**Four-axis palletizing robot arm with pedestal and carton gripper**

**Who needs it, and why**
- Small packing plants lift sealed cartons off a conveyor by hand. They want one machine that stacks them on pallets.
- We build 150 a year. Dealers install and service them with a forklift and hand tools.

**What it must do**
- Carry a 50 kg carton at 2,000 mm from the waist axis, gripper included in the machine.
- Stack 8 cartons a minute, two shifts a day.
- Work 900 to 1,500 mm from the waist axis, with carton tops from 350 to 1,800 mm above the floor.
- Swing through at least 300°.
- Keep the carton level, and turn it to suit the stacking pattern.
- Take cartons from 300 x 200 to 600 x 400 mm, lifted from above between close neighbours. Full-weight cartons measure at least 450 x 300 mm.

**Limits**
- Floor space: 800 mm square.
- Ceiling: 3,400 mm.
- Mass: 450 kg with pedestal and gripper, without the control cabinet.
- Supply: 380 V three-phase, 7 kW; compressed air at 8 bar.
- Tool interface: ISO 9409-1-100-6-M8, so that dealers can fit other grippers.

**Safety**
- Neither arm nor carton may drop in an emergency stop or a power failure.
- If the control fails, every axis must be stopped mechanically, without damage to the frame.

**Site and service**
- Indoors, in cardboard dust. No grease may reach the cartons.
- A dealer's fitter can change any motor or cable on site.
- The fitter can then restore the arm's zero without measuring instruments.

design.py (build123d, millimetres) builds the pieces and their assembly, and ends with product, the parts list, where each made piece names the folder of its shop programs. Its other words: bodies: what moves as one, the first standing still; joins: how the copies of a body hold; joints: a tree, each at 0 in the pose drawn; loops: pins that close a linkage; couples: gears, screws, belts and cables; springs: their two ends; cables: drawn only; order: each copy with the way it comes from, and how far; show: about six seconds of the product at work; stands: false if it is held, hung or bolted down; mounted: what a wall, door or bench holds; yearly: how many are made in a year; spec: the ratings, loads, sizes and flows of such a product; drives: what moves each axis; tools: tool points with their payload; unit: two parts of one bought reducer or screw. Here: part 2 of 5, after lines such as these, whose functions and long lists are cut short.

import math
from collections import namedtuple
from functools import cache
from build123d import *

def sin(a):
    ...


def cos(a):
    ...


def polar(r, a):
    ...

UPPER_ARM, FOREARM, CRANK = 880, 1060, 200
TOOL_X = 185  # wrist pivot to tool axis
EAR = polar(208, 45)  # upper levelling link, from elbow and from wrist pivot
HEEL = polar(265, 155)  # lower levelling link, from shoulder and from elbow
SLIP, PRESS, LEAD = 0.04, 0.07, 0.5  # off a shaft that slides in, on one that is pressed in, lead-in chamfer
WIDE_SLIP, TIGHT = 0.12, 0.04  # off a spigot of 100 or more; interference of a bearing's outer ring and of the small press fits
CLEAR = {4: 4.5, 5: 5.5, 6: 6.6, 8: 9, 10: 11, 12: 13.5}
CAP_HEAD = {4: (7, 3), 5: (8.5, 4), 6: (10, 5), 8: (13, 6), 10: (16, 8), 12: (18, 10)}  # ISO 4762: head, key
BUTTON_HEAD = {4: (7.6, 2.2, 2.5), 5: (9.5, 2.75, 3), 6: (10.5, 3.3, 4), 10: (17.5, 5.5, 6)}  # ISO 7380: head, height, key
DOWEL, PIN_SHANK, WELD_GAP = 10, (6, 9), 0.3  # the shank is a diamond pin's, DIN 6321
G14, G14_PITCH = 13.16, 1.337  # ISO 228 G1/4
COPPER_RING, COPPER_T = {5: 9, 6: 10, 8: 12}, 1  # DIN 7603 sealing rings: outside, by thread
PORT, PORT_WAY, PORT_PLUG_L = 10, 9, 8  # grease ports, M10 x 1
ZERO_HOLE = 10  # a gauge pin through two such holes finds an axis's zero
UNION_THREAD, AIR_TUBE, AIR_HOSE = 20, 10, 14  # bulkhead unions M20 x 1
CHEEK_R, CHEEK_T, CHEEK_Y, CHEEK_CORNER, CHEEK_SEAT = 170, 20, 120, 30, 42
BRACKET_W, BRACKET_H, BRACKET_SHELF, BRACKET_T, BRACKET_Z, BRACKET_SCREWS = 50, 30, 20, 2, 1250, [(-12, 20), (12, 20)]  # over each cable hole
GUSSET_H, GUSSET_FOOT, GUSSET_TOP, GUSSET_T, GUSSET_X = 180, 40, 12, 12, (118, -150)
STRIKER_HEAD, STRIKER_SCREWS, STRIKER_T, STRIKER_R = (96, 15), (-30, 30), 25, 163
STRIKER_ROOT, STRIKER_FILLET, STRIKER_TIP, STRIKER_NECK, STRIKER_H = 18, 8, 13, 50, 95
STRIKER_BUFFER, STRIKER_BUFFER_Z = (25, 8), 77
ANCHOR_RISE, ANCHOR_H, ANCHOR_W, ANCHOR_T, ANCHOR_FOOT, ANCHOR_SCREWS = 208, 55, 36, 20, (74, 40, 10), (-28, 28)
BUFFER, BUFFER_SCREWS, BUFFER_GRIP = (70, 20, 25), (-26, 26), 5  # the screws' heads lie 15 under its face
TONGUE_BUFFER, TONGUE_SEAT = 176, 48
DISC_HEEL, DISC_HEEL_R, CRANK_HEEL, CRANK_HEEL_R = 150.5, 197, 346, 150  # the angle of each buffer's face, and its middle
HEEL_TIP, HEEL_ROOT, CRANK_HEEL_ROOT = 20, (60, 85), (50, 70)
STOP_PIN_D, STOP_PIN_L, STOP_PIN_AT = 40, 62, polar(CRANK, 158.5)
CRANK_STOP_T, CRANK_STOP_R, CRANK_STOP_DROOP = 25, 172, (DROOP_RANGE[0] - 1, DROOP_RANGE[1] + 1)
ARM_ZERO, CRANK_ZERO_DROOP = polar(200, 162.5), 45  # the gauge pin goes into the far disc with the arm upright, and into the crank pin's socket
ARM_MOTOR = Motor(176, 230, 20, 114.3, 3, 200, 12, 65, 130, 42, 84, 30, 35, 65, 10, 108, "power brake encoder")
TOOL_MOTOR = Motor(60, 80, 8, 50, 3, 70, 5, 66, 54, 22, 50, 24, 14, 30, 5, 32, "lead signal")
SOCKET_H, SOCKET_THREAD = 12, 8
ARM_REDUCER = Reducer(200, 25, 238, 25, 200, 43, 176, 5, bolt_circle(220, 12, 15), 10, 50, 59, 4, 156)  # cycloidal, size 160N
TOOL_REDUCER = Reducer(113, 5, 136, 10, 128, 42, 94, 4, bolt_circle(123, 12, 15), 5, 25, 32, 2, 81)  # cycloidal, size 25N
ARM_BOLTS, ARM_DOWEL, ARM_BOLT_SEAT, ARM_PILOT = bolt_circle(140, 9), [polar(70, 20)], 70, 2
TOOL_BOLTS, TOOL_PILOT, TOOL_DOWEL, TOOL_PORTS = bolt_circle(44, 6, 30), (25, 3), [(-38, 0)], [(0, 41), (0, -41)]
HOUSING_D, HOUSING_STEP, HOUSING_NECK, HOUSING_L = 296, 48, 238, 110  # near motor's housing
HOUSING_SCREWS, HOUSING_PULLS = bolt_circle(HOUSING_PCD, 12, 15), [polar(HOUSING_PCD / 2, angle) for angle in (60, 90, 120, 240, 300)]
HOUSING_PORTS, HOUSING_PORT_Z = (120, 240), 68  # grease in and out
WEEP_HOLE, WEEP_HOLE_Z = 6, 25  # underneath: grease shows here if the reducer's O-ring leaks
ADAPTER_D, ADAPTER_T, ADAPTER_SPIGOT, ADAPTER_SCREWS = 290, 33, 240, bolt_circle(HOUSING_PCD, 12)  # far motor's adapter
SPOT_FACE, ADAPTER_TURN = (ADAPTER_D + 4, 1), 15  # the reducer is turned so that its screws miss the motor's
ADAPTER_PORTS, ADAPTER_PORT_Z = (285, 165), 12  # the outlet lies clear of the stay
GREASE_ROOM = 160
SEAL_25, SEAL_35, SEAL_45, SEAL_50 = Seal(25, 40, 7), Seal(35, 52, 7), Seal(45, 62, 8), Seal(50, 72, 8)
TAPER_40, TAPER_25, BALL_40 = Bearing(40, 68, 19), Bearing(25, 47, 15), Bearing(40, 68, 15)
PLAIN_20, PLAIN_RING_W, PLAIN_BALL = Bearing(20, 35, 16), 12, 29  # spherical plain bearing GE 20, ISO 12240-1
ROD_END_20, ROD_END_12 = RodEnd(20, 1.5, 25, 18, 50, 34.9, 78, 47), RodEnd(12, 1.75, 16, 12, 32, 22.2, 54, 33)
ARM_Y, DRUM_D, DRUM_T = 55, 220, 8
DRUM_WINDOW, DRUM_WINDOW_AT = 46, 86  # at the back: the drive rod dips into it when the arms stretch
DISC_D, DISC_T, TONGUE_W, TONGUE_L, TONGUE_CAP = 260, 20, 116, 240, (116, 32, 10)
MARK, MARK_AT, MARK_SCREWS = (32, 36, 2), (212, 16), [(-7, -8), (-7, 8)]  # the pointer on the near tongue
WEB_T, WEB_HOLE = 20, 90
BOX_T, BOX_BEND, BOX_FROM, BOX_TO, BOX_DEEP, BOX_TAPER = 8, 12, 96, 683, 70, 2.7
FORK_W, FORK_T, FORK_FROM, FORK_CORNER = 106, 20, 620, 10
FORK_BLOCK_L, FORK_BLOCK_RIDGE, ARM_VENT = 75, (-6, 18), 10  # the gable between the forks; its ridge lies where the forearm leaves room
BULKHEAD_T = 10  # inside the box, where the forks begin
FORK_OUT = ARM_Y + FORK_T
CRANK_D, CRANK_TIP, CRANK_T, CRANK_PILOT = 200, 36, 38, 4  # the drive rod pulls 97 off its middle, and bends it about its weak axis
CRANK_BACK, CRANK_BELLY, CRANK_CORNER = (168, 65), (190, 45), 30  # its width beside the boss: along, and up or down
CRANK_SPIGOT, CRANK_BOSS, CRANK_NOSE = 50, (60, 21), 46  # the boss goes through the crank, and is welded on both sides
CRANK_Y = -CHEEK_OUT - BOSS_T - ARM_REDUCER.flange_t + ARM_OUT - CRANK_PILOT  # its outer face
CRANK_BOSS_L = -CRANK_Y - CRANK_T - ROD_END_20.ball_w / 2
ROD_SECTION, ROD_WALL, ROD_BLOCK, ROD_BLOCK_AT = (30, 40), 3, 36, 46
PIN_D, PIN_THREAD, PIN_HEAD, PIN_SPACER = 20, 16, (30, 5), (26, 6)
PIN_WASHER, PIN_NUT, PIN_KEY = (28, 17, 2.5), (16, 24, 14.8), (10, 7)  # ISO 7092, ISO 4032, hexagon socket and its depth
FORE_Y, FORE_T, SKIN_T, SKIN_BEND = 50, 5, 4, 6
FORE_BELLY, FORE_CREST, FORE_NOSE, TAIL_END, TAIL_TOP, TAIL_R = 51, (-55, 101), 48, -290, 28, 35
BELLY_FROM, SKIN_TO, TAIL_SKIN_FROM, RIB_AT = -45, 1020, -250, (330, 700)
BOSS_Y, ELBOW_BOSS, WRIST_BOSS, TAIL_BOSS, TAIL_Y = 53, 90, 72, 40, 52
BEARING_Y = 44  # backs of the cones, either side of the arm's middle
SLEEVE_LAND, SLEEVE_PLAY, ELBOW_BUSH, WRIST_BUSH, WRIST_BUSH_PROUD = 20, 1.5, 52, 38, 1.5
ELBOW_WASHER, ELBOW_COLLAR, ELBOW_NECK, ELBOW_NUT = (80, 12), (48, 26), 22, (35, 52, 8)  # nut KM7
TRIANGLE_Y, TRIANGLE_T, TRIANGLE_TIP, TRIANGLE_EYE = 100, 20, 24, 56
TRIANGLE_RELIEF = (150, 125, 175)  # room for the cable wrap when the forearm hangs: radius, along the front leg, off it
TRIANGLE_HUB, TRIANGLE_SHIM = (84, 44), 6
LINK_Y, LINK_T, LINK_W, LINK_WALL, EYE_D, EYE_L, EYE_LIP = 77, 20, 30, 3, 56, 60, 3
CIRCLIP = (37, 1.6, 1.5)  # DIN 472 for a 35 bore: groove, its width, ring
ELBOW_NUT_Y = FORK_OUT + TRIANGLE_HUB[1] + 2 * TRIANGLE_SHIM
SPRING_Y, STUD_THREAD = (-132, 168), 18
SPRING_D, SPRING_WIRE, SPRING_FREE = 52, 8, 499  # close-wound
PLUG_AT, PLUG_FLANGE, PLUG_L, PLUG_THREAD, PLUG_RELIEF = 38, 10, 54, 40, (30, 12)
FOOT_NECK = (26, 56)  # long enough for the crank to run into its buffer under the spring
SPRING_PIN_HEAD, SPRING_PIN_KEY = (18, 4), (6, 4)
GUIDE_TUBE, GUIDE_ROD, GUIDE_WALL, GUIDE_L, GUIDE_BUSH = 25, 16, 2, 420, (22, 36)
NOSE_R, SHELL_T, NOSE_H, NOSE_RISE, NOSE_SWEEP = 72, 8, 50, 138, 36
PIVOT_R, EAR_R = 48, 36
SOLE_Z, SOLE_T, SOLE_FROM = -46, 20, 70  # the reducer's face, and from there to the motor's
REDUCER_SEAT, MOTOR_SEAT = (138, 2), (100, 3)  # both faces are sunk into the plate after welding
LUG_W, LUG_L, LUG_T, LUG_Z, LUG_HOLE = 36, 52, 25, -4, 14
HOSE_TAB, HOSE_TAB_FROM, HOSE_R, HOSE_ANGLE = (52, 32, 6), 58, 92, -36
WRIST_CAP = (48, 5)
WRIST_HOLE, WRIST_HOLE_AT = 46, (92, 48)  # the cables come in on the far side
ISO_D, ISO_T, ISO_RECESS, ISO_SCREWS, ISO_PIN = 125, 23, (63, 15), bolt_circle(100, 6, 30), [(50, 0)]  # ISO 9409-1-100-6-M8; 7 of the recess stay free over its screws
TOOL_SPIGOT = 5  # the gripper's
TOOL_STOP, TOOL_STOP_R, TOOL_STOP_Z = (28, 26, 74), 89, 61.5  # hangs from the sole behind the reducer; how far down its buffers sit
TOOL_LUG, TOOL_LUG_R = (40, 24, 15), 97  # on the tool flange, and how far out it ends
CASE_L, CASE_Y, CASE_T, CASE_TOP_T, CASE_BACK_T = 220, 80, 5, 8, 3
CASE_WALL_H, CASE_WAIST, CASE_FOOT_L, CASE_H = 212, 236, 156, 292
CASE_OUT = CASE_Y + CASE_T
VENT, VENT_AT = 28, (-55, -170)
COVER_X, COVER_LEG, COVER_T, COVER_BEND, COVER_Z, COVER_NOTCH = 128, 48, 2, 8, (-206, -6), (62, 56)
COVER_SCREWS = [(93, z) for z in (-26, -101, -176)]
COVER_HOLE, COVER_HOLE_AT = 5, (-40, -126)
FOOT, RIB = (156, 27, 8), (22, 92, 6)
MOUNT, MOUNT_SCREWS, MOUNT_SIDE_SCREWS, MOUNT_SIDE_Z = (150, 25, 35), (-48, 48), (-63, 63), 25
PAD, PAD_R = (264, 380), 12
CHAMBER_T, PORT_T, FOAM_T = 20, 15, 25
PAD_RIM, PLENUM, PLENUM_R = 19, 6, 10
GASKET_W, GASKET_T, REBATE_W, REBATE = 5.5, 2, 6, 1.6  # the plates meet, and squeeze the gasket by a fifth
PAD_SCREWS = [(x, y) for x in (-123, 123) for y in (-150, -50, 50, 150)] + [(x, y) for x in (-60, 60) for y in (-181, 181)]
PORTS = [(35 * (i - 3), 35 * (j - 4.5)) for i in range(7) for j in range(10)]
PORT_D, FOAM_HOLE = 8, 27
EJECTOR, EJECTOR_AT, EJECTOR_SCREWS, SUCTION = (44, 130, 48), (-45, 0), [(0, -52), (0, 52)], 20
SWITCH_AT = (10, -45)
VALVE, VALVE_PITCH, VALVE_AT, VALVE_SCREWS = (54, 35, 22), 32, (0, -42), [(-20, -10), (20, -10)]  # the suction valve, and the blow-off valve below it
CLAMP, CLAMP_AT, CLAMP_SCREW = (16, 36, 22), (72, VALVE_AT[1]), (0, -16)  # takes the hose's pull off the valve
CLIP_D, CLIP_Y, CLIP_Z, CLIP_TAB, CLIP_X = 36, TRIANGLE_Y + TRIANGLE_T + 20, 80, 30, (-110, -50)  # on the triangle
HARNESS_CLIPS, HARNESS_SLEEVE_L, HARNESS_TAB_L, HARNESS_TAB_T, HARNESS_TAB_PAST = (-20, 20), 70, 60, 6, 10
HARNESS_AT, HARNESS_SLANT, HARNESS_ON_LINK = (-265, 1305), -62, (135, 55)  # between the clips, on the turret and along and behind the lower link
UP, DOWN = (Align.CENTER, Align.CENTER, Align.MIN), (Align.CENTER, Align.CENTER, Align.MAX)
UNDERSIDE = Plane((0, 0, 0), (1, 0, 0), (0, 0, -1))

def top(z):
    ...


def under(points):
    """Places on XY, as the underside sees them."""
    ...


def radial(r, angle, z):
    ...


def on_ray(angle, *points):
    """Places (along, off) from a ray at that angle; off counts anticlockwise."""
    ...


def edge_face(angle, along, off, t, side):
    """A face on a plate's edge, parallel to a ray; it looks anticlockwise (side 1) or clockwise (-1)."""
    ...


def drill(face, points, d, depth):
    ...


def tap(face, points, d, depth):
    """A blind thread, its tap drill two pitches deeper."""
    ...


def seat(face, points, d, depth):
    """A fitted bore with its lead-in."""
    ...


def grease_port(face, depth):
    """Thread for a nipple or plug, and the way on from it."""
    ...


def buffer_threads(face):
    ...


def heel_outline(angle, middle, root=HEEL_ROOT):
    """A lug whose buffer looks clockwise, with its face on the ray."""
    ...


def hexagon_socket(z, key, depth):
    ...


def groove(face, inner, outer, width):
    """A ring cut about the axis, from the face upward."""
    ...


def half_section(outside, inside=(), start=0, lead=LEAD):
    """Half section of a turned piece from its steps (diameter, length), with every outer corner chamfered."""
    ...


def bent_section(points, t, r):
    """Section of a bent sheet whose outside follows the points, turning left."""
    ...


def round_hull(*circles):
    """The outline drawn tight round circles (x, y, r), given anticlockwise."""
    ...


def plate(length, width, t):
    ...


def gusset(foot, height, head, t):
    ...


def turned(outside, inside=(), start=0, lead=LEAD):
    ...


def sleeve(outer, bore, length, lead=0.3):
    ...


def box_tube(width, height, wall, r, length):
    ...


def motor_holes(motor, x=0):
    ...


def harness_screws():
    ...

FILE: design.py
def make_harness_bracket():
    """On the far cheek's rear edge; z = 0 is the face that its clips lie on, and x and y are the robot's x and z, from between the clips."""
    half, edge = HARNESS_TAB_L / 2, -CHEEK_R - HARNESS_AT[0]
    with BuildPart() as bracket:
        with BuildSketch():
            Polygon(*on_ray(HARNESS_SLANT, (-half, CLIP_TAB + 12), (-half, -HARNESS_TAB_PAST), (half, -HARNESS_TAB_PAST)), (edge, -half), (edge, half), align=None)
        extrude(amount=HARNESS_TAB_T, dir=(0, 0, -1))
        drill(top(0), on_ray(HARNESS_SLANT, *harness_screws()), 5, HARNESS_TAB_T)
    return bracket.part


def make_sleeve_bracket():
    """Its upright lies on z = 0; the shelf keeps the sleeve down."""
    with BuildPart() as bracket:
        extrude(Plane.YZ * bent_section([(0, BRACKET_SHELF), (0, 0), (BRACKET_H, 0)], BRACKET_T, BRACKET_T), BRACKET_W / 2, both=True)
        drill(top(BRACKET_T), BRACKET_SCREWS, CLEAR[5], BRACKET_T)
    return bracket.part


def make_turret_gusset():
    return gusset(GUSSET_FOOT, GUSSET_H, GUSSET_TOP, GUSSET_T)


STRIKER_EDGES = [Plane((side * STRIKER_TIP / 2, STRIKER_BUFFER_Z, STRIKER_T / 2), (0, 1, 0), (side, 0, 0)) for side in (1, -1)]


def make_striker():
    """Screwed under the turret, it meets the stop post just past either end of the waist's range. Its buffers take a creeping overrun.
    In a crash the blade bends under its head, over the post's top edge: the 680 J of full speed take 22 mm and 45 degrees, at 33 kN at most.
    The post is then at 260 MPa and the screws at under two thirds of what breaks them, so only the striker is changed."""
    edge = [(STRIKER_HEAD[0] / 2, 0), (STRIKER_HEAD[0] / 2, STRIKER_HEAD[1]), (STRIKER_ROOT / 2, STRIKER_HEAD[1]), (STRIKER_TIP / 2, STRIKER_NECK), (STRIKER_TIP / 2, STRIKER_H)]
    with BuildPart() as striker:
        with BuildSketch() as outline:
            Polygon(*edge, *[(-x, y) for x, y in edge[::-1]], align=None)
            fillet(outline.vertices().group_by(Axis.Y)[1].sort_by(Axis.X)[1:3], STRIKER_FILLET)
        extrude(amount=STRIKER_T)
        drill(STRIKER_EDGES[0], [(0, 0)], 6, STRIKER_TIP)
        drill(edge_face(0, 0, 0, STRIKER_T, -1), [(x, 0) for x in STRIKER_SCREWS], CLEAR[10], STRIKER_HEAD[1])
    return striker.part


def make_link_anchor():
    with BuildPart() as anchor:
        extrude(round_hull((*HEEL, TRIANGLE_TIP), (*STOP_PIN_AT, STOP_PIN_D - 4), (-158, 20, 10), (-105, 150, 10)), TRIANGLE_T)
        seat(top(TRIANGLE_T), [HEEL], PIN_D, TRIANGLE_T)
        drill(top(TRIANGLE_T), [STOP_PIN_AT], STOP_PIN_D + WELD_GAP, TRIANGLE_T)
    return anchor.part


def make_stop_pin():
    return turned([(STOP_PIN_D, STOP_PIN_L)], lead=0)


CRANK_STOP_RAY, CRANK_STOP_SEAT = 180 - CRANK_STOP_DROOP[0], CRANK_BELLY[1] + BUFFER[2]
CRANK_STOP_EDGE = edge_face(CRANK_STOP_RAY, CRANK_STOP_R, CRANK_STOP_SEAT, CRANK_STOP_T, -1)


def make_crank_stop():
    """A wedge: the crank lands on the buffer on its upper edge, and the buffer of the crank's heel on its front edge."""
    front, end = CRANK_HEEL - CRANK_STOP_DROOP[1], CRANK_STOP_R + BUFFER[0] / 2
    upper = on_ray(CRANK_STOP_RAY, (end - BUFFER[0] - 20, CRANK_STOP_SEAT), (end, CRANK_STOP_SEAT), (end, CRANK_STOP_SEAT + 25))
    with BuildPart() as stop:
        with BuildSketch():
            Polygon(*upper, polar(CRANK_HEEL_R + BUFFER[0] / 2 + 5, front), polar(CRANK_HEEL_R - 25, front), align=None)
        extrude(amount=CRANK_STOP_T)
        buffer_threads(CRANK_STOP_EDGE)
    return stop.part


def make_spring_anchor():
    """Stands on a cheek's top edge; its upright is at -y."""
    length, width, t = ANCHOR_FOOT
    rise = ANCHOR_RISE - CHEEK_R
    with BuildPart() as anchor:
        with Locations((0, CHEEK_T / 2, 0)):
            Box(length, width, t, align=(Align.CENTER, Align.MAX, Align.MIN))
        with Locations((0, CHEEK_T / 2 - width, 0)):
            Box(ANCHOR_W, ANCHOR_T, ANCHOR_H, align=(Align.CENTER, Align.MIN, Align.MIN))
        drill(top(t), [(x, 0) for x in ANCHOR_SCREWS], CLEAR[8], t)
        drill(Plane.XZ.offset(width - CHEEK_T / 2), [(0, rise)], ROD_END_12.d, ANCHOR_T)
    return anchor.part


def motor_seat(face):
    """Pilot bore and threads for a 180 servo flange."""
    seat(face, [(0, 0)], ARM_MOTOR.pilot, ARM_MOTOR.pilot_h + 1)
    tap(face, motor_holes(ARM_MOTOR), ARM_MOTOR.bolt, 18)


def make_motor_housing():
    """Covers the near reducer and carries the crank's motor."""
    r = ARM_REDUCER
    room, register, lip = r.flange_t + r.bolt + 2, r.flange_t + spigot_room(r), HOUSING_L - 18
    inside = [(r.flange + 6, room), (r.spigot, register - room), (GREASE_ROOM, lip - register), (SEAL_50.outer, SEAL_50.w), (SEAL_50.d + 6, HOUSING_L - lip - SEAL_50.w)]
    with BuildPart() as housing:
        revolve(half_section([(HOUSING_D, HOUSING_STEP), (HOUSING_NECK, HOUSING_L - HOUSING_STEP)], inside, lead=1), Axis.Z)
        motor_seat(top(HOUSING_L))
        drill(top(HOUSING_STEP), HOUSING_SCREWS, CLEAR[10], HOUSING_STEP)
        tap(top(HOUSING_STEP), HOUSING_PULLS, 8, 16)  # for a puller
        for angle in HOUSING_PORTS:
            grease_port(radial(HOUSING_NECK / 2, angle, HOUSING_PORT_Z), (HOUSING_NECK - GREASE_ROOM) / 2 + 1)
        drill(radial(HOUSING_D / 2, 270, WEEP_HOLE_Z), [(0, 0)], WEEP_HOLE, (HOUSING_D - r.flange) / 2)
    return housing.part


def adapter_threads():
    return on_ray(ADAPTER_TURN, *ARM_REDUCER.screws)


def make_motor_adapter():
    """Carries the upper arm's reducer and motor, and goes into the far cheek with the reducer; z = 0 lies on the cheek."""
    spigot, register, lip = CHEEK_T - SPOT_FACE[1], spigot_room(ARM_REDUCER), ADAPTER_T - 15
    inside = [(ARM_REDUCER.spigot, register), (GREASE_ROOM, spigot + lip - register), (SEAL_50.outer, SEAL_50.w), (SEAL_50.d + 6, ADAPTER_T - lip - SEAL_50.w)]
    with BuildPart() as adapter:
        revolve(half_section([(ADAPTER_SPIGOT - WIDE_SLIP, spigot), (ADAPTER_D, ADAPTER_T)], inside, -spigot, 1), Axis.Z)
        motor_seat(top(ADAPTER_T))
        drill(top(ADAPTER_T), ADAPTER_SCREWS, CLEAR[10], ADAPTER_T)
        tap(UNDERSIDE.offset(spigot), adapter_threads(), ARM_REDUCER.bolt, 23)
        for angle in ADAPTER_PORTS:
            grease_port(radial(ADAPTER_D / 2, angle, ADAPTER_PORT_Z), (ADAPTER_D - GREASE_ROOM) / 2 + 1)
    return adapter.part


# ================================================================ Upper arm
def make_drum():
    with BuildPart() as drum:
        revolve(half_section([(DRUM_D, 2 * ARM_Y)], [(DRUM_D - 2 * DRUM_T, 2 * ARM_Y)], lead=0), Axis.Z)
        with Locations((0, -DRUM_WINDOW_AT, ARM_Y)):
            Box(DRUM_D, DRUM_D, DRUM_WINDOW, align=(Align.CENTER, Align.MAX, Align.CENTER), mode=Mode.SUBTRACT)
    return drum.part


def reducer_face(t, pilot):
    """Pilot for the output of a shoulder reducer, and the way through it."""
    seat(top(t), [(0, 0)], ARM_REDUCER.carrier, pilot)
    drill(top(t), [(0, 0)], WEB_HOLE, t)


def make_drum_web():
    with BuildPart() as web:
        Cylinder(DRUM_D / 2 - DRUM_T - WELD_GAP / 2, WEB_T, align=UP)
        reducer_face(WEB_T, ARM_PILOT)
        drill(top(WEB_T), ARM_BOLTS, CLEAR[12], WEB_T)
        drill(top(WEB_T), ARM_DOWEL, DOWEL, WEB_T)
    return web.part


DISC_SEATS = [edge_face(0, TONGUE_BUFFER, TONGUE_SEAT, DISC_T, 1), edge_face(DISC_HEEL, DISC_HEEL_R, BUFFER[2], DISC_T, -1)]


def mark_screws():
    return [(MARK_AT[0] + x, MARK_AT[1] + y) for x, y in MARK_SCREWS]


def make_drum_disc():
    with BuildPart() as disc:
        with BuildSketch() as outline:
            Circle(DISC_D / 2)
            Rectangle(TONGUE_L, TONGUE_W, align=(Align.MIN, Align.CENTER))
            fillet([v for v in outline.vertices() if 0 < v.X < TONGUE_L - 1], 40)
            Polygon(*heel_outline(DISC_HEEL, DISC_HEEL_R), align=None)
            with Locations((TONGUE_BUFFER, TONGUE_SEAT)):
                Rectangle(BUFFER[0] + 1, BUFFER[2], align=(Align.CENTER, Align.MIN), mode=Mode.SUBTRACT)
            Circle(DRUM_D / 2 - DRUM_T, mode=Mode.SUBTRACT)
        extrude(amount=DISC_T)
        for face in DISC_SEATS:
            buffer_threads(face)
        drill(top(DISC_T), [ARM_ZERO], ZERO_HOLE, DISC_T)
        tap(top(DISC_T), mark_screws(), 4, 8)
    return disc.part


def make_zero_mark():
    length, width, t = MARK
    with BuildPart() as mark:
        with BuildSketch() as outline:
            Polygon((0, -width / 2), (0, width / 2), (-length, 0), align=None)
            fillet(outline.vertices().group_by(Axis.X)[-1], 2)
        extrude(amount=t)
        drill(top(t), MARK_SCREWS, CLEAR[4], t)
    return mark.part


def make_tongue_cap():
    return plate(*TONGUE_CAP)


def make_arm_shell():
    """Half of the tapered box: its back lies on z = 0, along x, and its legs meet the other half's."""
    length, corner = (BOX_TO - BOX_FROM) / cos(BOX_TAPER), BOX_T + BOX_BEND
    centre = (Rot(0, 0, -BOX_TAPER) * Pos(-BOX_FROM, BOX_DEEP)).position  # the shoulder's axis, in the legs' plane
    toe, start = [centre.X + math.sqrt((DRUM_D / 2) ** 2 - (centre.Y - z) ** 2) for z in (BOX_T, corner - 1)]  # the end runs square through the bends
    with BuildPart() as shell:
        extrude(Plane.YZ.offset(start) * bent_section([(-ARM_Y, BOX_DEEP + 5), (-ARM_Y, 0), (ARM_Y, 0), (ARM_Y, BOX_DEEP + 5)], BOX_T, BOX_BEND), length - start)
        with BuildSketch(Plane.XZ):
            with Locations(centre):
                Circle(DRUM_D / 2)
                Rectangle(3 * length, BOX_DEEP, rotation=-BOX_TAPER, align=(Align.CENTER, Align.MIN))
        extrude(amount=ARM_Y, both=True, mode=Mode.SUBTRACT)
        with Locations((toe, 0)):
            Box(start - toe, 2 * (ARM_Y - corner - BOX_T), BOX_T, align=(Align.MIN, Align.CENTER, Align.MIN))  # reaches down to the drum
    return shell.part


def box_half_depth(x):
    return BOX_DEEP - (x - BOX_FROM) * sin(BOX_TAPER) / cos(BOX_TAPER)


def make_arm_bulkhead():
    """Keeps the box square under the forks' ends; it is welded all round through the box's open end."""
    with BuildPart() as bulkhead:
        with BuildSketch():
            RectangleRounded(round(2 * (box_half_depth(FORK_FROM + BULKHEAD_T) - BOX_T) - 0.1, 1), 2 * (ARM_Y - BOX_T), BOX_BEND + 1)
        extrude(amount=BULKHEAD_T)
        drill(top(BULKHEAD_T), [(0, 0)], 2 * ARM_VENT, BULKHEAD_T)
    return bulkhead.part


def make_fork_block():
    """Shuts the box and fills the fork's root, so that the forks are held for half of their length; x runs along the arm, z to its back."""
    half, (front, back) = round(box_half_depth(BOX_TO)), FORK_BLOCK_RIDGE
    with BuildPart() as block:
        with BuildSketch(Plane.XZ):
            Polygon((0, -half), (FORK_BLOCK_L, front), (FORK_BLOCK_L, back), (0, half), align=None)
        extrude(amount=ARM_Y, both=True)
        drill(Plane.YZ.offset(FORK_BLOCK_L), [(0, (front + back) / 2)], ARM_VENT, FORK_BLOCK_L)
    return block.part


def fork_plate(bore):
    with BuildPart() as fork:
        with BuildSketch() as outline:
            Circle(FORK_W / 2)
            Rectangle(UPPER_ARM - FORK_FROM, FORK_W, align=(Align.MAX, Align.CENTER))
            fillet(outline.vertices().group_by(Axis.X)[0], FORK_CORNER)
        extrude(amount=FORK_T)
        seat(top(FORK_T), [(0, 0)], bore, FORK_T)
    return fork.part


def make_fork_plate():
    return fork_plate(TAPER_40.d)


def make_far_fork_plate():
    return fork_plate(ELBOW_BUSH)


# ================================================================ Crank and drive rod
CRANK_SEAT = edge_face(CRANK_HEEL, CRANK_HEEL_R, BUFFER[2], 2 * CRANK_T - BUFFER[1] - 2, -1)  # toward the cheek, in line with the crank stop


def make_crank():
    """Its threads and dowel hole are blind, so that the reducer's grease stays in."""
    back, belly = [(-along, side * (off - CRANK_CORNER), CRANK_CORNER) for (along, off), side in ((CRANK_BACK, 1), (CRANK_BELLY, -1))]
    floor = top(CRANK_T - CRANK_PILOT)
    with BuildPart() as crank:
        with BuildSketch() as outline:
            add(round_hull((0, 0, CRANK_D / 2), back, (-CRANK, 0, CRANK_TIP), belly))
            with Locations((0, -CRANK_BELLY[1])):  # the lower edge lies flat on its buffer
                Rectangle(2 * CRANK, CRANK_D, align=(Align.MAX, Align.MAX), mode=Mode.SUBTRACT)
            with Locations(Rot(0, 0, 180)):
                Circle(CRANK_D / 2)
            Polygon(*heel_outline(CRANK_HEEL, CRANK_HEEL_R, CRANK_HEEL_ROOT), align=None)
            fillet([v for v in outline.vertices() if abs(math.hypot(v.X, v.Y) - CRANK_D / 2) < 0.01 and (v.X > 0 or v.Y < 0)], 10)  # where belly and heel leave the hub
        extrude(amount=CRANK_T)
        reducer_face(CRANK_T, CRANK_PILOT)
        tap(floor, ARM_BOLTS, 12, 24)
        drill(floor, ARM_DOWEL, DOWEL, 16)
        drill(top(CRANK_T), [(-CRANK, 0)], CRANK_SPIGOT + WELD_GAP, CRANK_T)
        buffer_threads(CRANK_SEAT)
    return crank.part


def make_crank_boss():
    outside = [(CRANK_SPIGOT, CRANK_T), CRANK_BOSS, (CRANK_NOSE, CRANK_BOSS_L - CRANK_BOSS[1])]
    return turned(outside, [(PIN_HEAD[0] + 2, PIN_HEAD[1]), (PIN_D, CRANK_T + CRANK_BOSS_L - PIN_HEAD[1])])


def headed_pin(head, key, *steps):
    """A key in its head holds it while the nut is drawn up."""
    with BuildPart() as piece:
        revolve(half_section([head, *steps], start=-head[1]), Axis.Z)
        drill(UNDERSIDE.offset(head[1]), [(0, 0)], key[0], key[1] + 2)
        hexagon_socket(key[1] - head[1], *key)
    return piece.part


def pin(stack, stud=20):
    """For a stack of that length under the washer, with an M16 end."""
    return headed_pin(PIN_HEAD, PIN_KEY, (PIN_D - SLIP, stack - 1), (PIN_THREAD, stud))


def make_crank_pin():
    return pin(ROD_END_20.ball_w / 2 - CRANK_Y - PIN_HEAD[1])


def make_tail_pin():
    return pin(2 * TAIL_Y, 28)


def make_link_pin():
    return pin(TRIANGLE_T + PIN_SPACER[1] + PLAIN_20.w)


def make_ear_pin():
    return pin(2 * NOSE_R + PIN_SPACER[1] + PLAIN_20.w)


def make_pin_spacer():
    return sleeve(PIN_SPACER[0], PIN_D, PIN_SPACER[1])


def make_drive_rod():
    return box_tube(*ROD_SECTION, ROD_WALL, 2 * ROD_WALL, UPPER_ARM - 2 * (ROD_BLOCK_AT + ROD_BLOCK))


def make_rod_block():
    with BuildPart() as block:
        Box(*ROD_SECTION, ROD_BLOCK, align=UP)
        drill(top(ROD_BLOCK), [(0, 0)], ROD_END_20.d, ROD_BLOCK)
    return block.part


# ================================================================ Forearm
def fore_top(x):
    """Height of the forearm's back above its axis."""
    end = (FOREARM, FORE_NOSE) if x > FORE_CREST[0] else (TAIL_END, TAIL_TOP)
    return FORE_CREST[1] + (end[1] - FORE_CREST[1]) * (x - FORE_CREST[0]) / (end[0] - FORE_CREST[0])


def make_forearm_side():
    with BuildPart() as side:
        with BuildSketch() as outline:
            with BuildLine():
                Polyline((FOREARM, FORE_NOSE), FORE_CREST, (TAIL_END, TAIL_TOP), (TAIL_END, -FORE_BELLY), (FOREARM, -FORE_BELLY))
                ThreePointArc((FOREARM, -FORE_BELLY), (FOREARM + FORE_NOSE, 0), (FOREARM, FORE_NOSE))
            make_face()
            fillet(outline.vertices().group_by(Axis.X)[0], TAIL_R)
            fillet(outline.vertices().sort_by(Axis.Y)[-1], SKIN_BEND + SKIN_T)
        extrude(amount=FORE_T)
        for x, d in ((-CRANK, TAIL_BOSS), (0, ELBOW_BOSS), (FOREARM, WRIST_BOSS)):
            drill(top(FORE_T), [(x, 0)], d + WELD_GAP, FORE_T)
    return side.part


def make_forearm_back():
    with BuildPart() as back:
        extrude(bent_section([(SKIN_TO, fore_top(SKIN_TO)), FORE_CREST, (TAIL_SKIN_FROM, fore_top(TAIL_SKIN_FROM))], SKIN_T, SKIN_BEND), 2 * (FORE_Y - FORE_T))
    return back.part


def make_forearm_belly():
    return plate(SKIN_TO - BELLY_FROM, 2 * (FORE_Y - FORE_T), SKIN_T)


def rib_height(x):
    return math.floor(fore_top(x + SKIN_T) + FORE_BELLY - 2 * SKIN_T)


def forearm_rib(x):
    with BuildPart() as rib:
        with BuildSketch():
            Rectangle(2 * (FORE_Y - FORE_T), rib_height(x))
            SlotOverall(rib_height(x) - 44, 46, rotation=90, mode=Mode.SUBTRACT)
        extrude(amount=SKIN_T)
    return rib.part


def make_deep_rib():
    return forearm_rib(RIB_AT[0])


def make_shallow_rib():
    return forearm_rib(RIB_AT[1])


ELBOW_PORT, WRIST_PORT = radial(ELBOW_BOSS / 2, 155, 0), radial(WRIST_BOSS / 2, -90, 0)  # toward the open tail, and upward
ELBOW_OUTLET, WRIST_OUTLET = radial(ELBOW_BOSS / 2, -140, 0), radial(WRIST_BOSS / 2, 90, 0)  # toward the open tail, and downward


def boss_bore(bearing):
    return bearing.outer - 7


def pivot_boss(outer, bearing, seal, *ports):
    """A seal and a tapered roller bearing at each end, against a shoulder in the middle, where the grease comes in.
    The seals' lips point inward, and keep it in; while it is filled, the second port stands open."""
    shoulder = BEARING_Y - bearing.w
    end = [(seal.outer, seal.w), (bearing.outer - TIGHT, BOSS_Y - seal.w - shoulder)]
    with BuildPart() as boss:
        revolve(half_section([(outer, 2 * BOSS_Y)], end + [(boss_bore(bearing), 2 * shoulder)] + end[::-1], -BOSS_Y), Axis.Z)
        for port in ports:
            drill(port, [(0, 0)], PORT, (outer - boss_bore(bearing)) / 2 + 1)
    return boss.part


def make_elbow_boss():
    return pivot_boss(ELBOW_BOSS, TAPER_40, SEAL_50, ELBOW_PORT, ELBOW_OUTLET)


def make_wrist_boss():
    return pivot_boss(WRIST_BOSS, TAPER_25, SEAL_35, WRIST_PORT, WRIST_OUTLET)


def make_tail_boss():
    return sleeve(TAIL_BOSS, PIN_D, TAIL_Y - ROD_END_20.ball_w / 2, LEAD)


def make_elbow_shaft():
    """From the near spring's stud to the far one's; z is the robot's y."""
    ball, stud = ROD_END_12.ball_w / 2, (ROD_END_12.d, ROD_END_12.ball_w + 16)
    head, journal_end, thread_end = -FORK_OUT - ELBOW_WASHER[1], ELBOW_NUT_Y - TRIANGLE_SHIM / 2, ELBOW_NUT_Y + ELBOW_NUT[2] + 3
    steps = [stud, (ELBOW_NECK, head - ELBOW_COLLAR[1] - SPRING_Y[0] - ball), ELBOW_COLLAR, (TAPER_40.d - SLIP / 2, journal_end - head),
             (ELBOW_NUT[0], thread_end - journal_end), (ELBOW_NECK, SPRING_Y[1] - ball - thread_end), stud]
    with BuildPart() as shaft:
        revolve(half_section(steps, start=SPRING_Y[0] + ball - stud[1], lead=1), Axis.Z)
        drill(radial(ELBOW_COLLAR[0] / 2, 180, head - ELBOW_COLLAR[1] / 2), [(0, 0)], 10, ELBOW_COLLAR[0])  # for a tommy bar
    return shaft.part


def make_elbow_washer():
    return sleeve(ELBOW_WASHER[0], TAPER_40.d, ELBOW_WASHER[1], 1)


# Each pivot is clamped against its near fork only. The far fork holds a sliding bush, so the width between the forks needn't be exact.
def pivot_sleeve(bearing, outer):
    """Its land centres it in the boss until the shaft is in. It is turned long, and its ends are ground to the gap measured between
    its two cones, less 0.02 for their preload; here it has its nominal length"""
    length = 2 * (BEARING_Y - bearing.w)
    end = (outer, (length - SLEEVE_LAND) / 2)
    return turned([end, (boss_bore(bearing) - SLEEVE_PLAY, SLEEVE_LAND), end], [(bearing.d, length)])


def pivot_bush(bearing, seal, d, fork, end):
    return turned([(seal.d, fork - BEARING_Y), (d - SLIP, end - fork)], [(bearing.d, end - BEARING_Y)])


def make_elbow_collar():
    return sleeve(SEAL_50.d, TAPER_40.d, ARM_Y - BEARING_Y, LEAD)


def make_elbow_bush():
    return pivot_bush(TAPER_40, SEAL_50, ELBOW_BUSH, ARM_Y, FORK_OUT)


def make_elbow_sleeve():
    return pivot_sleeve(TAPER_40, TAPER_40.d + 6)


def make_wrist_shaft():
    start, end = LEAD - NOSE_R, NOSE_R + WRIST_BUSH_PROUD - LEAD
    with BuildPart() as shaft:
        revolve(half_section([(TAPER_25.d - SLIP / 2, end - start)], start=start, lead=1), Axis.Z)
        tap(top(end), [(0, 0)], 10, 20)
        tap(UNDERSIDE.offset(-start), [(0, 0)], 10, 20)
    return shaft.part


def make_wrist_collar():
    return sleeve(SEAL_35.d, TAPER_25.d, NOSE_R - SHELL_T - BEARING_Y, LEAD)


def make_wrist_bush():
    return pivot_bush(TAPER_25, SEAL_35, WRIST_BUSH, NOSE_R - SHELL_T, NOSE_R + WRIST_BUSH_PROUD)


def make_wrist_sleeve():
    return pivot_sleeve(TAPER_25, TAPER_25.d + 5)


def make_wrist_cap():
    return sleeve(WRIST_CAP[0], CLEAR[10], WRIST_CAP[1], 1)


# ================================================================ Levelling linkage
def clip_screws():
    return [(x, CLIP_Z - CLIP_TAB) for x in CLIP_X]

def make_triangle():
    radius, along, off = TRIANGLE_RELIEF
    with BuildPart() as triangle:
        extrude(round_hull((0, 0, TRIANGLE_EYE), (*EAR, TRIANGLE_TIP), (*HEEL, TRIANGLE_TIP)), TRIANGLE_T)
        extrude(round_hull((26, 66, 10), (96, 122, 8), (-130, 96, 8)), TRIANGLE_T, mode=Mode.SUBTRACT)
        drill(top(TRIANGLE_T), [Vector(*EAR).normalized() * along + Vector(EAR[1], -EAR[0]).normalized() * off], 2 * radius, TRIANGLE_T)
        drill(top(TRIANGLE_T), [(0, 0)], TRIANGLE_HUB[0] + WELD_GAP, TRIANGLE_T)
        seat(top(TRIANGLE_T), [EAR, HEEL], PIN_D, TRIANGLE_T)
        tap(UNDERSIDE, under(clip_screws()), 5, 12)
    return triangle.part


def make_triangle_hub():
    end = (BALL_40.outer - TIGHT, BALL_40.w)
    return turned([TRIANGLE_HUB], [end, (BALL_40.outer - 6, TRIANGLE_HUB[1] - 2 * BALL_40.w), end])


def make_triangle_sleeve():
    return sleeve(BALL_40.d + 6, BALL_40.d, TRIANGLE_HUB[1] - 2 * BALL_40.w)


def make_triangle_shim():
    return sleeve(BALL_40.d + 6, BALL_40.d, TRIANGLE_SHIM)


def make_link_eye():
    face = top(LINK_T)
    with BuildPart() as eye:
        with BuildSketch() as outline:
            Circle(EYE_D / 2)
            Rectangle(EYE_L, LINK_W, align=(Align.MIN, Align.CENTER))
            fillet([v for v in outline.vertices() if 0 < v.X < EYE_L - 1], 15)
        extrude(amount=LINK_T)
        drill(face, [(0, 0)], PLAIN_20.outer - 4, LINK_T)
        seat(face, [(0, 0)], PLAIN_20.outer, LINK_T - EYE_LIP)
        drill(top(EYE_LIP + PLAIN_RING_W + CIRCLIP[1]), [(0, 0)], CIRCLIP[0], CIRCLIP[1])
    return eye.part


def make_lower_link():
    return box_tube(LINK_W, LINK_T, LINK_WALL, LINK_WALL + 1, UPPER_ARM - 2 * EYE_L)


def make_harness_tab():
    """On the lower link's back; z = 0 is the face that its clips lie on, and y runs from between them to the link."""
    with BuildPart() as tab:
        with Locations((0, -HARNESS_TAB_PAST)):
            Box(HARNESS_TAB_L, HARNESS_TAB_PAST + HARNESS_ON_LINK[1] - LINK_W / 2, HARNESS_TAB_T, align=(Align.CENTER, Align.MIN, Align.MAX))
        drill(top(0), harness_screws(), 5, HARNESS_TAB_T)
    return tab.part


def make_upper_link():
    return box_tube(LINK_W, LINK_T, LINK_WALL, LINK_WALL + 1, FOREARM - 2 * EYE_L)


# ================================================================ Balance springs
def spring_plug(*neck):
    """Screws into the spring's end coils: its thread has the wire's pitch."""
    with BuildPart() as plug:
        revolve(half_section([*neck, (SPRING_D, PLUG_FLANGE), (PLUG_THREAD, PLUG_L - PLUG_FLANGE)], lead=1), Axis.Z)
        groove(top(sum(length for _, length in neck) + PLUG_FLANGE), PLUG_RELIEF[0], PLUG_THREAD, PLUG_RELIEF[1])
        tap(UNDERSIDE, [(0, 0)], ROD_END_12.d, 20)
    return plug.part


def make_foot_plug():
    return spring_plug(FOOT_NECK)


def make_head_plug():
    return spring_plug()


def make_guide_tube():
    with BuildPart() as tube:
        revolve(half_section([(GUIDE_TUBE, GUIDE_L)], [(GUIDE_TUBE - 2 * GUIDE_WALL, GUIDE_L)], lead=0), Axis.Z)
        drill(top(GUIDE_L), [(0, 0)], GUIDE_BUSH[0], GUIDE_BUSH[1] + 2)
    return tube.part


def make_guide_rod():
    return sleeve(GUIDE_ROD, GUIDE_ROD - 2 * GUIDE_WALL, GUIDE_L, 0)


def make_guide_bush():
    d, length = GUIDE_BUSH
    return turned([(d + 0.06, length), (GUIDE_TUBE, 4)], [(GUIDE_ROD + 0.2, length + 4)], -length)


def make_spring_pin():
    return headed_pin(SPRING_PIN_HEAD, SPRING_PIN_KEY, (ROD_END_12.d, ROD_END_12.ball_w + ANCHOR_T + 14))


# ================================================================ Wrist
def make_wrist_shell():
    """One plate, bent round the tool axis: both sides with their ears, and the nose."""
    step, high = SOLE_Z + SOLE_T + MOTOR_SEAT[1], EAR[1] + EAR_R
    with BuildPart() as shell:
        with BuildSketch(top(-PIVOT_R)):
            for r, mode in ((NOSE_R, Mode.ADD), (NOSE_R - SHELL_T, Mode.SUBTRACT)):
                with Locations((TOOL_X, 0)):
                    Circle(r, mode=mode)
                    Rectangle(TOOL_X + PIVOT_R, 2 * r, align=(Align.MAX, Align.CENTER), mode=mode)
        extrude(amount=PIVOT_R + high)
        with BuildSketch(Plane.XZ):
            add(round_hull((0, 0, PIVOT_R), (TOOL_X - 10, 10 - PIVOT_R, 10), (*EAR, EAR_R)))
            with Locations((EAR[0], step)):
                Rectangle(TOOL_X + NOSE_R, NOSE_RISE - step, align=Align.MIN)
            with Locations((SOLE_FROM, step)):
                Rectangle(TOOL_X + NOSE_R, PIVOT_R, align=(Align.MIN, Align.MAX), mode=Mode.SUBTRACT)
        extrude(amount=NOSE_R + 1, both=True, mode=Mode.INTERSECT)
        for side in (-1, 1):  # the top edge falls from the ears to the nose
            for k in range(7):
                way = side * (90 - NOSE_SWEEP * k / 6)
                with BuildSketch(Plane((TOOL_X, 0, NOSE_RISE + (NOSE_H - NOSE_RISE) * k / 6), (*polar(1, way), 0), (*polar(1, way - 90), 0))):
                    with Locations((NOSE_R - SHELL_T - 2, 0)):
                        Rectangle(SHELL_T + 4, high, align=Align.MIN)
            loft(mode=Mode.SUBTRACT)
        with BuildSketch(Plane((TOOL_X, 0, NOSE_H))):
            Polygon((0, 0), polar(2 * NOSE_R, NOSE_SWEEP - 90), polar(2 * NOSE_R, 90 - NOSE_SWEEP), align=None)
        extrude(amount=high, mode=Mode.SUBTRACT)
        drill(Plane.XZ.offset(NOSE_R), [(0, 0)], TAPER_25.d, 2 * NOSE_R)
        drill(Plane.XZ.offset(NOSE_R), [EAR], PIN_D, 2 * NOSE_R)
        drill(Plane.XZ, [WRIST_HOLE_AT], WRIST_HOLE, NOSE_R)
        seat(Plane((0, NOSE_R, 0), z_dir=(0, 1, 0)), [(0, 0)], WRIST_BUSH, SHELL_T)
    return shell.part


def make_wrist_sole():
    r, face = TOOL_REDUCER, top(SOLE_T)
    with BuildPart() as sole:
        with BuildSketch(top(-REDUCER_SEAT[1])):
            Circle(NOSE_R)
            Rectangle(TOOL_X - SOLE_FROM, 2 * NOSE_R, align=(Align.MAX, Align.CENTER))
        extrude(amount=REDUCER_SEAT[1] + SOLE_T + MOTOR_SEAT[1])
        drill(UNDERSIDE.offset(REDUCER_SEAT[1]), [(0, 0)], *REDUCER_SEAT)
        drill(face.offset(MOTOR_SEAT[1]), [(0, 0)], *MOTOR_SEAT)
        drill(face, [(0, 0)], SEAL_25.d + 5, SOLE_T)
        seat(face, [(0, 0)], TOOL_MOTOR.pilot, TOOL_MOTOR.pilot_h + 1)
        seat(UNDERSIDE, [(0, 0)], r.spigot, spigot_room(r))
        seat(UNDERSIDE.offset(-spigot_room(r)), [(0, 0)], SEAL_25.outer, SEAL_25.w)
        tap(face, motor_holes(TOOL_MOTOR), TOOL_MOTOR.bolt, 10)
        tap(UNDERSIDE, r.screws, r.bolt, 12)
        drill(face, TOOL_PORTS, PORT, SOLE_T)  # grease in, and the vent
    return sole.part


def make_wrist_lug():
    tip = NOSE_R + LUG_L - LUG_W / 2
    with BuildPart() as lug:
        with BuildSketch():
            with Locations((tip, 0)):
                Circle(LUG_W / 2)
                Rectangle(tip, LUG_W, align=(Align.MAX, Align.CENTER))
            Circle(NOSE_R, mode=Mode.SUBTRACT)
        extrude(amount=LUG_T)
        drill(top(LUG_T), [(tip, 0)], LUG_HOLE, LUG_T)
    return lug.part


TOOL_STOP_EDGES = [Plane((0, side * TOOL_STOP[1] / 2, TOOL_STOP_Z), (1, 0, 0), (0, side, 0)) for side in (1, -1)]


def make_tool_stop():
    """Its top is z = 0, and z points down. The tool flange's lug meets its buffers a degree past either end of the tool's range.
    At an estimated 13 kN the post is at 253 MPa, the lug at 240, and the reducer's bearing at 430 N m of 784."""
    with BuildPart() as stop:
        Box(*TOOL_STOP, align=UP)
        drill(TOOL_STOP_EDGES[0], [(0, 0)], 6, TOOL_STOP[1])
    return stop.part


def make_hose_tab():
    length, width, t = HOSE_TAB
    with BuildPart() as tab:
        with BuildSketch():
            with Locations((HOSE_TAB_FROM + length / 2, 0)):
                RectangleRounded(length, width, 6)
        extrude(amount=t)
        drill(top(t), [(HOSE_R, 0)], UNION_THREAD, t)
    return tab.part


def make_ear_spacer():
    return sleeve(PIN_SPACER[0] + 2, PIN_D + 0.25, 2 * (NOSE_R - SHELL_T), LEAD)


def make_tool_flange():
    depth = ISO_RECESS[1]
    with BuildPart() as flange:
        revolve(half_section([(ISO_D, ISO_T), (TOOL_PILOT[0] - SLIP, TOOL_PILOT[1])], [ISO_RECESS, (12, ISO_T + TOOL_PILOT[1] - depth)]), Axis.Z)
        with Locations((TOOL_LUG_R, 0, ISO_T)):  # runs against the tool stop; it is left standing when the blank is milled
            Box(*TOOL_LUG, align=(Align.MAX, Align.CENTER, Align.MAX))
        drill(top(ISO_T), TOOL_BOLTS, CLEAR[8], ISO_T)
        drill(top(ISO_T), ISO_SCREWS, 8, ISO_T)
        drill(top(ISO_T), ISO_PIN, 8, ISO_T)
        drill(top(ISO_T), TOOL_DOWEL, PIN_SHANK[0], ISO_T)
    return flange.part


# ================================================================ Gripper
def make_gripper_top():
    face = top(CASE_TOP_T)
    with BuildPart() as lid:
        Box(CASE_L, 2 * CASE_Y, CASE_TOP_T, align=UP)
        seat(face, [(0, 0)], ISO_RECESS[0], CASE_TOP_T)
        drill(face, ISO_SCREWS, CLEAR[8], CASE_TOP_T)
        drill(face, ISO_PIN, 8, CASE_TOP_T)
        with Locations((CASE_L / 2, 0)):  # under the wrist's lug at the tool's zero
            Box(2 * LUG_HOLE, LUG_HOLE, CASE_TOP_T, align=UP, mode=Mode.SUBTRACT)
    return lid.part


def make_centring_ring():
    length = CASE_TOP_T + TOOL_SPIGOT
    return turned([(ISO_RECESS[0] + PRESS, CASE_TOP_T), (ISO_RECESS[0] - SLIP, TOOL_SPIGOT)], [(ISO_RECESS[0] - 8, length)])


def valve_screws():
    return [(VALVE_AT[0] + x, VALVE_AT[1] + z) for x, z in VALVE_SCREWS]


def mount_side_screws():
    return [(x, MOUNT_SIDE_Z - CASE_H) for x in MOUNT_SIDE_SCREWS]


def gripper_side(valve):
    half, foot, face = CASE_L / 2, CASE_FOOT_L / 2, top(CASE_T)
    edge = [(foot, -CASE_H), (foot, -CASE_WAIST), (half, -CASE_WALL_H), (half, 0)]
    with BuildPart() as side:
        with BuildSketch():
            Polygon(*edge, *[(-x, y) for x, y in edge[::-1]], align=None)
        extrude(amount=CASE_T)
        drill(face, COVER_SCREWS[valve:], 5, CASE_T)
        drill(face, mount_side_screws(), 5, CASE_T)
        if valve:
            drill(face, valve_screws() + [Vector(*CLAMP_AT) + Vector(*CLAMP_SCREW)], CLEAR[4], CASE_T)
        else:
            drill(face, [VENT_AT], VENT, CASE_T)
    return side.part


def make_gripper_near_side():
    return gripper_side(False)


def make_gripper_far_side():
    return gripper_side(True)


def make_gripper_back():
    return plate(2 * CASE_Y, CASE_WALL_H - CASE_TOP_T, CASE_BACK_T)


def make_gripper_foot():
    with BuildPart() as foot:
        Box(*FOOT, align=(Align.CENTER, Align.MIN, Align.MIN))
        drill(top(FOOT[2]), [(x, MOUNT[1] / 2) for x in MOUNT_SCREWS], CLEAR[6], FOOT[2])
    return foot.part


def make_gripper_rib():
    return gusset(RIB[0], RIB[1], 4, RIB[2])


def make_gripper_cover():
    y, heel = CASE_OUT + COVER_T, COVER_X - COVER_LEG
    with BuildPart() as cover:
        extrude(top(COVER_Z[0]) * bent_section([(heel, -y), (COVER_X, -y), (COVER_X, y), (heel, y)], COVER_T, COVER_BEND), COVER_Z[1] - COVER_Z[0])
        with Locations((heel + COVER_LEG / 2, y, COVER_Z[1])):  # the hose comes in here
            Box(2 * COVER_LEG, 2 * COVER_NOTCH[0], 2 * COVER_NOTCH[1], mode=Mode.SUBTRACT)
        drill(Plane.XZ.offset(y), COVER_SCREWS, CLEAR[5], 2 * y)
        drill(Plane.YZ.offset(COVER_X), [COVER_HOLE_AT], COVER_HOLE, COVER_T)
    return cover.part


def make_pad_mount():
    length, width, height = MOUNT
    with BuildPart() as mount:
        Box(length, width, height, align=UP)
        drill(top(height), [(x, 0) for x in MOUNT_SCREWS], CLEAR[6], height)
        drill(Plane.XZ.offset(width / 2), [(x, MOUNT_SIDE_Z) for x in MOUNT_SIDE_SCREWS], CLEAR[5], width)
    return mount.part


def mount_screws():
    return [(x, side * (CASE_OUT + MOUNT[1] / 2)) for side in (-1, 1) for x in MOUNT_SCREWS]


def ejector_screws():
    return [(EJECTOR_AT[0] + x, EJECTOR_AT[1] + y) for x, y in EJECTOR_SCREWS]


def pad_outline():
    with BuildSketch() as outline:
        RectangleRounded(*PAD, PAD_R)
    return outline.sketch


def plenum_size(grow=0):
    return PAD[0] - 2 * (PAD_RIM - grow), PAD[1] - 2 * (PAD_RIM - grow), PLENUM_R + grow


def plenum_outline(grow=0):
    with BuildSketch() as outline:
        RectangleRounded(*plenum_size(grow))
    return outline.sketch


def make_chamber_plate():
    face = top(CHAMBER_T)
    with BuildPart() as chamber:
        extrude(pad_outline(), CHAMBER_T)
        drill(face, PAD_SCREWS, CLEAR[5], CHAMBER_T)
        drill(face, PAD_SCREWS, 10, 8)
        tap(face, mount_screws(), 6, 14)
        tap(face, ejector_screws(), 5, 13)
        drill(face, [EJECTOR_AT], SUCTION, CHAMBER_T)
        drill(face, [SWITCH_AT], G14, CHAMBER_T)
    return chamber.part


def make_port_plate():
    face = top(PORT_T)
    with BuildPart() as ports:
        extrude(pad_outline(), PORT_T)
        extrude(face * plenum_outline(), -PLENUM, mode=Mode.SUBTRACT)
        extrude(face * plenum_outline(REBATE_W), -REBATE, mode=Mode.SUBTRACT)
        drill(face, PORTS, PORT_D, PORT_T)
        drill(face, PAD_SCREWS, 5, PORT_T)
    return ports.part


def make_pad_gasket():
    with BuildPart() as gasket:
        extrude(plenum_outline(GASKET_W), GASKET_T)
        extrude(plenum_outline(), GASKET_T, mode=Mode.SUBTRACT)
    return gasket.part


def make_foam_pad():
    with BuildPart() as foam:
        with BuildSketch():
            RectangleRounded(PAD[0] - 4, PAD[1] - 4, PAD_R - 2)
        extrude(amount=FOAM_T)
        drill(top(FOAM_T), PORTS, FOAM_HOLE, FOAM_T)
    return foam.part


# ================================================================ Bought: fasteners, bearings, seals
@cache
def make_cap_screw(d, length):
    head, key = CAP_HEAD[d]
    with BuildPart() as screw:
        Cylinder(d / 2, length, align=DOWN)
        Cylinder(head / 2, d, align=UP)
        chamfer(screw.edges().group_by(Axis.Z)[-1], d / 10)
        chamfer(screw.edges().group_by(Axis.Z)[0], 0.5)
        hexagon_socket(d, key, 0.55 * d)
    return screw.part


@cache
def make_button_screw(d, length):
    head, height, key = BUTTON_HEAD[d]
    with BuildPart() as screw:
        with BuildSketch(Plane.XZ):
            with BuildLine():
                Polyline((0.4 * d, height), (0, height), (0, -length), (d / 2 - 0.5, -length), (d / 2, 0.5 - length), (d / 2, 0), (head / 2, 0), (head / 2, 0.15 * height))
                RadiusArc((head / 2, 0.15 * height), (0.4 * d, height), -0.6 * head)
            make_face()
        revolve(axis=Axis.Z)
        hexagon_socket(height, key, 0.55 * height)
    return screw.part


@cache
def make_nut(d, flats, height):
    with BuildPart() as nut:
        with BuildSketch():
            RegularPolygon(flats / 2, 6, major_radius=False)
            Circle(d / 2, mode=Mode.SUBTRACT)
        extrude(amount=height)
        revolve(half_section([(1.16 * flats, height)], lead=0.085 * flats), Axis.Z, mode=Mode.INTERSECT)
    return nut.part


@cache
def make_dowel(d, length):
    return turned([(d, length)], lead=d / 10)


def make_diamond_pin():
    """Round shank below z = 0; the head touches its hole only toward +y and -y, so it clocks without fighting the spigot."""
    with BuildPart() as locator:
        revolve(half_section([(PIN_SHANK[0] + TIGHT, PIN_SHANK[1]), (DOWEL - SLIP, 12)], start=-PIN_SHANK[1]), Axis.Z)
        with BuildSketch():
            Circle(DOWEL)
            Polygon((0.4 * DOWEL, 0), (0, 0.7 * DOWEL), (-0.4 * DOWEL, 0), (0, -0.7 * DOWEL), align=None, mode=Mode.SUBTRACT)
        extrude(amount=12, mode=Mode.SUBTRACT)
    return locator.part


@cache
def make_o_ring(bore, cord):
    with BuildPart() as ring:
        Torus((bore + cord) / 2, cord / 2)
    return ring.part


def make_copper_ring(d):
    return sleeve(COPPER_RING[d], d + 0.2, COPPER_T, 0)


def make_shaft_nut():
    thread, outer, width = ELBOW_NUT
    with BuildPart() as nut:
        revolve(half_section([(outer - 8, 1.5), (outer, width - 1.5)], [(thread, width)]), Axis.Z)
        with PolarLocations(outer / 2, 4):
            Box(4, 5, width, align=UP, mode=Mode.SUBTRACT)
    return nut.part


@cache
def make_shaft_seal(seal):
    """Air side on z = 0, open side and lip toward +z. The dust lip of type AS is left off."""
    r, h, w = seal.d / 2, (seal.outer - seal.d) / 2, seal.w
    case = [(0.93, 0), (1, 0.1), (1, 0.9), (0.93, 1), (0.72, 1), (0.72, 0.28)]
    lip = [(0.3, 0.28), (0.3, 0.95), (0.23, 0.95), (0, 0.72), (0.2, 0.28), (0.22, 0)]
    with BuildPart() as ring:
        with BuildSketch(Plane.XZ):
            Polygon(*[(r + a * h, b * w) for a, b in case], *[(r + a * w, b * w) for a, b in lip], align=None)
        revolve(axis=Axis.Z)
    return ring.part


def raceway(bearing, z):
    """Radius of a tapered bearing's outer raceway."""
    return (bearing.d + 2.2 * bearing.outer) / 6.4 + (z - 0.3 * bearing.w) * 0.25


@cache
def make_taper_cup(bearing):
    width = 0.76 * bearing.w
    with BuildPart() as cup:
        Cylinder(bearing.outer / 2, width, align=UP)
        fillet(cup.edges().filter_by(GeomType.CIRCLE).sort_by(Axis.Z)[0], 0.8)
        Cone(raceway(bearing, 0) + 0.03, raceway(bearing, width) + 0.03, width, align=UP, mode=Mode.SUBTRACT)
    return cup.part


@cache
def make_taper_cone(bearing):
    """Inner ring, with its rollers and cage as one band."""
    r, w = bearing.d / 2, bearing.w
    low, high = 0.12 * w, 0.8 * w
    with BuildPart() as cone:
        with BuildSketch(Plane.XZ):
            Polygon((r, LEAD), (r + LEAD, 0), (r + 3.5, 0), (r + 3.5, low), (raceway(bearing, low), low), (raceway(bearing, high), high), (r + 6.5, high), (r + 6.5, w), (r + 1, w), (r, w - 1), align=None)
        revolve(axis=Axis.Z)
    return cone.part


def ring_split(bearing):
    return bearing.d + 0.32 * (bearing.outer - bearing.d)


@cache
def make_inner_ring(bearing):
    return sleeve(ring_split(bearing), bearing.d, bearing.w, LEAD)


@cache
def make_outer_ring(bearing):
    shield = (bearing.outer - 0.32 * (bearing.outer - bearing.d), 0.3)
    return turned([(bearing.outer, bearing.w)], [shield, (ring_split(bearing) + 0.1, bearing.w - 0.6), shield])


def make_plain_ball():
    with BuildPart() as ball:
        Sphere(PLAIN_BALL / 2)
        Box(PLAIN_BALL, PLAIN_BALL, PLAIN_20.w, mode=Mode.INTERSECT)
        Cylinder(PLAIN_20.d / 2, PLAIN_20.w, mode=Mode.SUBTRACT)
    return ball.part


def make_plain_ring():
    with BuildPart() as ring:
        revolve(half_section([(PLAIN_20.outer, PLAIN_RING_W)], start=-PLAIN_RING_W / 2, lead=0.3), Axis.Z)
        Sphere(PLAIN_BALL / 2 + 0.03, mode=Mode.SUBTRACT)
    return ring.part


def make_circlip():
    groove, _, t = CIRCLIP
    with BuildPart() as ring:
        with BuildSketch():
            Circle(groove / 2)
            with Locations((0, -0.7)):
                Circle(groove / 2 - 2.7, mode=Mode.SUBTRACT)
            with Locations(*[(side * 5, 3.2 - groove / 2) for side in (-1, 1)]):
                Circle(2.2)
                Circle(1, mode=Mode.SUBTRACT)
            Rectangle(6.4, groove, align=(Align.CENTER, Align.MAX), mode=Mode.SUBTRACT)
        extrude(amount=t)
    return ring.part


@cache
def make_rod_end(size):
    """Bore along y, stud along -z."""
    with BuildPart() as body:
        Cylinder(size.eye / 2, size.eye_w, rotation=(90, 0, 0))
        fillet(body.edges().filter_by(GeomType.CIRCLE), size.eye_w * 0.15)
        revolve(half_section([(size.d, size.reach - (size.ball + size.eye) / 4)], start=-size.reach, lead=1), Axis.Z)
        Sphere(size.ball / 2 + 0.03, mode=Mode.SUBTRACT)
    return body.part


@cache
def make_rod_end_ball(size):
    with BuildPart() as ball:
        Sphere(size.ball / 2)
        Box(size.ball, size.ball_w, size.ball, mode=Mode.INTERSECT)
        Cylinder(size.d / 2, size.ball_w, rotation=(90, 0, 0), mode=Mode.SUBTRACT)
    return ball.part


def make_drain_plug():
    """DIN 906: it seals in its thread, and sinks below the face. Its taper is left off"""
    with BuildPart() as plug:
        revolve(half_section([(PORT, PORT_PLUG_L)], start=-PORT_PLUG_L - LEAD), Axis.Z)
        hexagon_socket(-LEAD, 5, 4)
    return plug.part


def make_grease_nipple():
    with BuildPart() as nipple:
        revolve(half_section([(10, 5.5), (9, 4), (5, 4), (6.5, 4.5)], start=-5.5), Axis.Z)
        with BuildSketch():
            RegularPolygon(5.5, 6, major_radius=False)
        extrude(amount=4)
    return nipple.part


def make_buffer():
    screws, t = [(x, 0) for x in BUFFER_SCREWS], BUFFER[2]
    with BuildPart() as block:
        Box(*BUFFER, align=UP)
        chamfer(block.edges().group_by(Axis.Z)[-1], 1)
        drill(top(t), screws, CLEAR[5], t)
        drill(top(t), screws, 9.5, t - BUFFER_GRIP)
    return block.part


def make_striker_buffer():
    return turned([(6, 6), STRIKER_BUFFER], start=-6)


# ================================================================ Bought: servo motors
def motor_levels(motor):
    """Backs of the flange, the stator, the brake's housing and the encoder's cap."""
    return [-sum((motor.flange, motor.body, motor.rear, motor.cap)[:k]) for k in (1, 2, 3, 4)]


def motor_sockets(motor):
    """Each socket's kind and its mouth, on the motor's +y side."""
    _, body, rear, cap = motor_levels(motor)
    places = {"power": (motor.barrel / 2, (body + rear) / 2), "brake": (motor.frame / 2 - 2, body + 14), "encoder": (motor.cap_d / 2, (rear + cap) / 2 - 2)}
    places.update(supply=places["power"], lead=places["brake"], signal=places["encoder"])
    return {kind: Plane((0, places[kind][0] + SOCKET_H, places[kind][1]), (1, 0, 0), (0, 1, 0)) for kind in motor.sockets.split()}
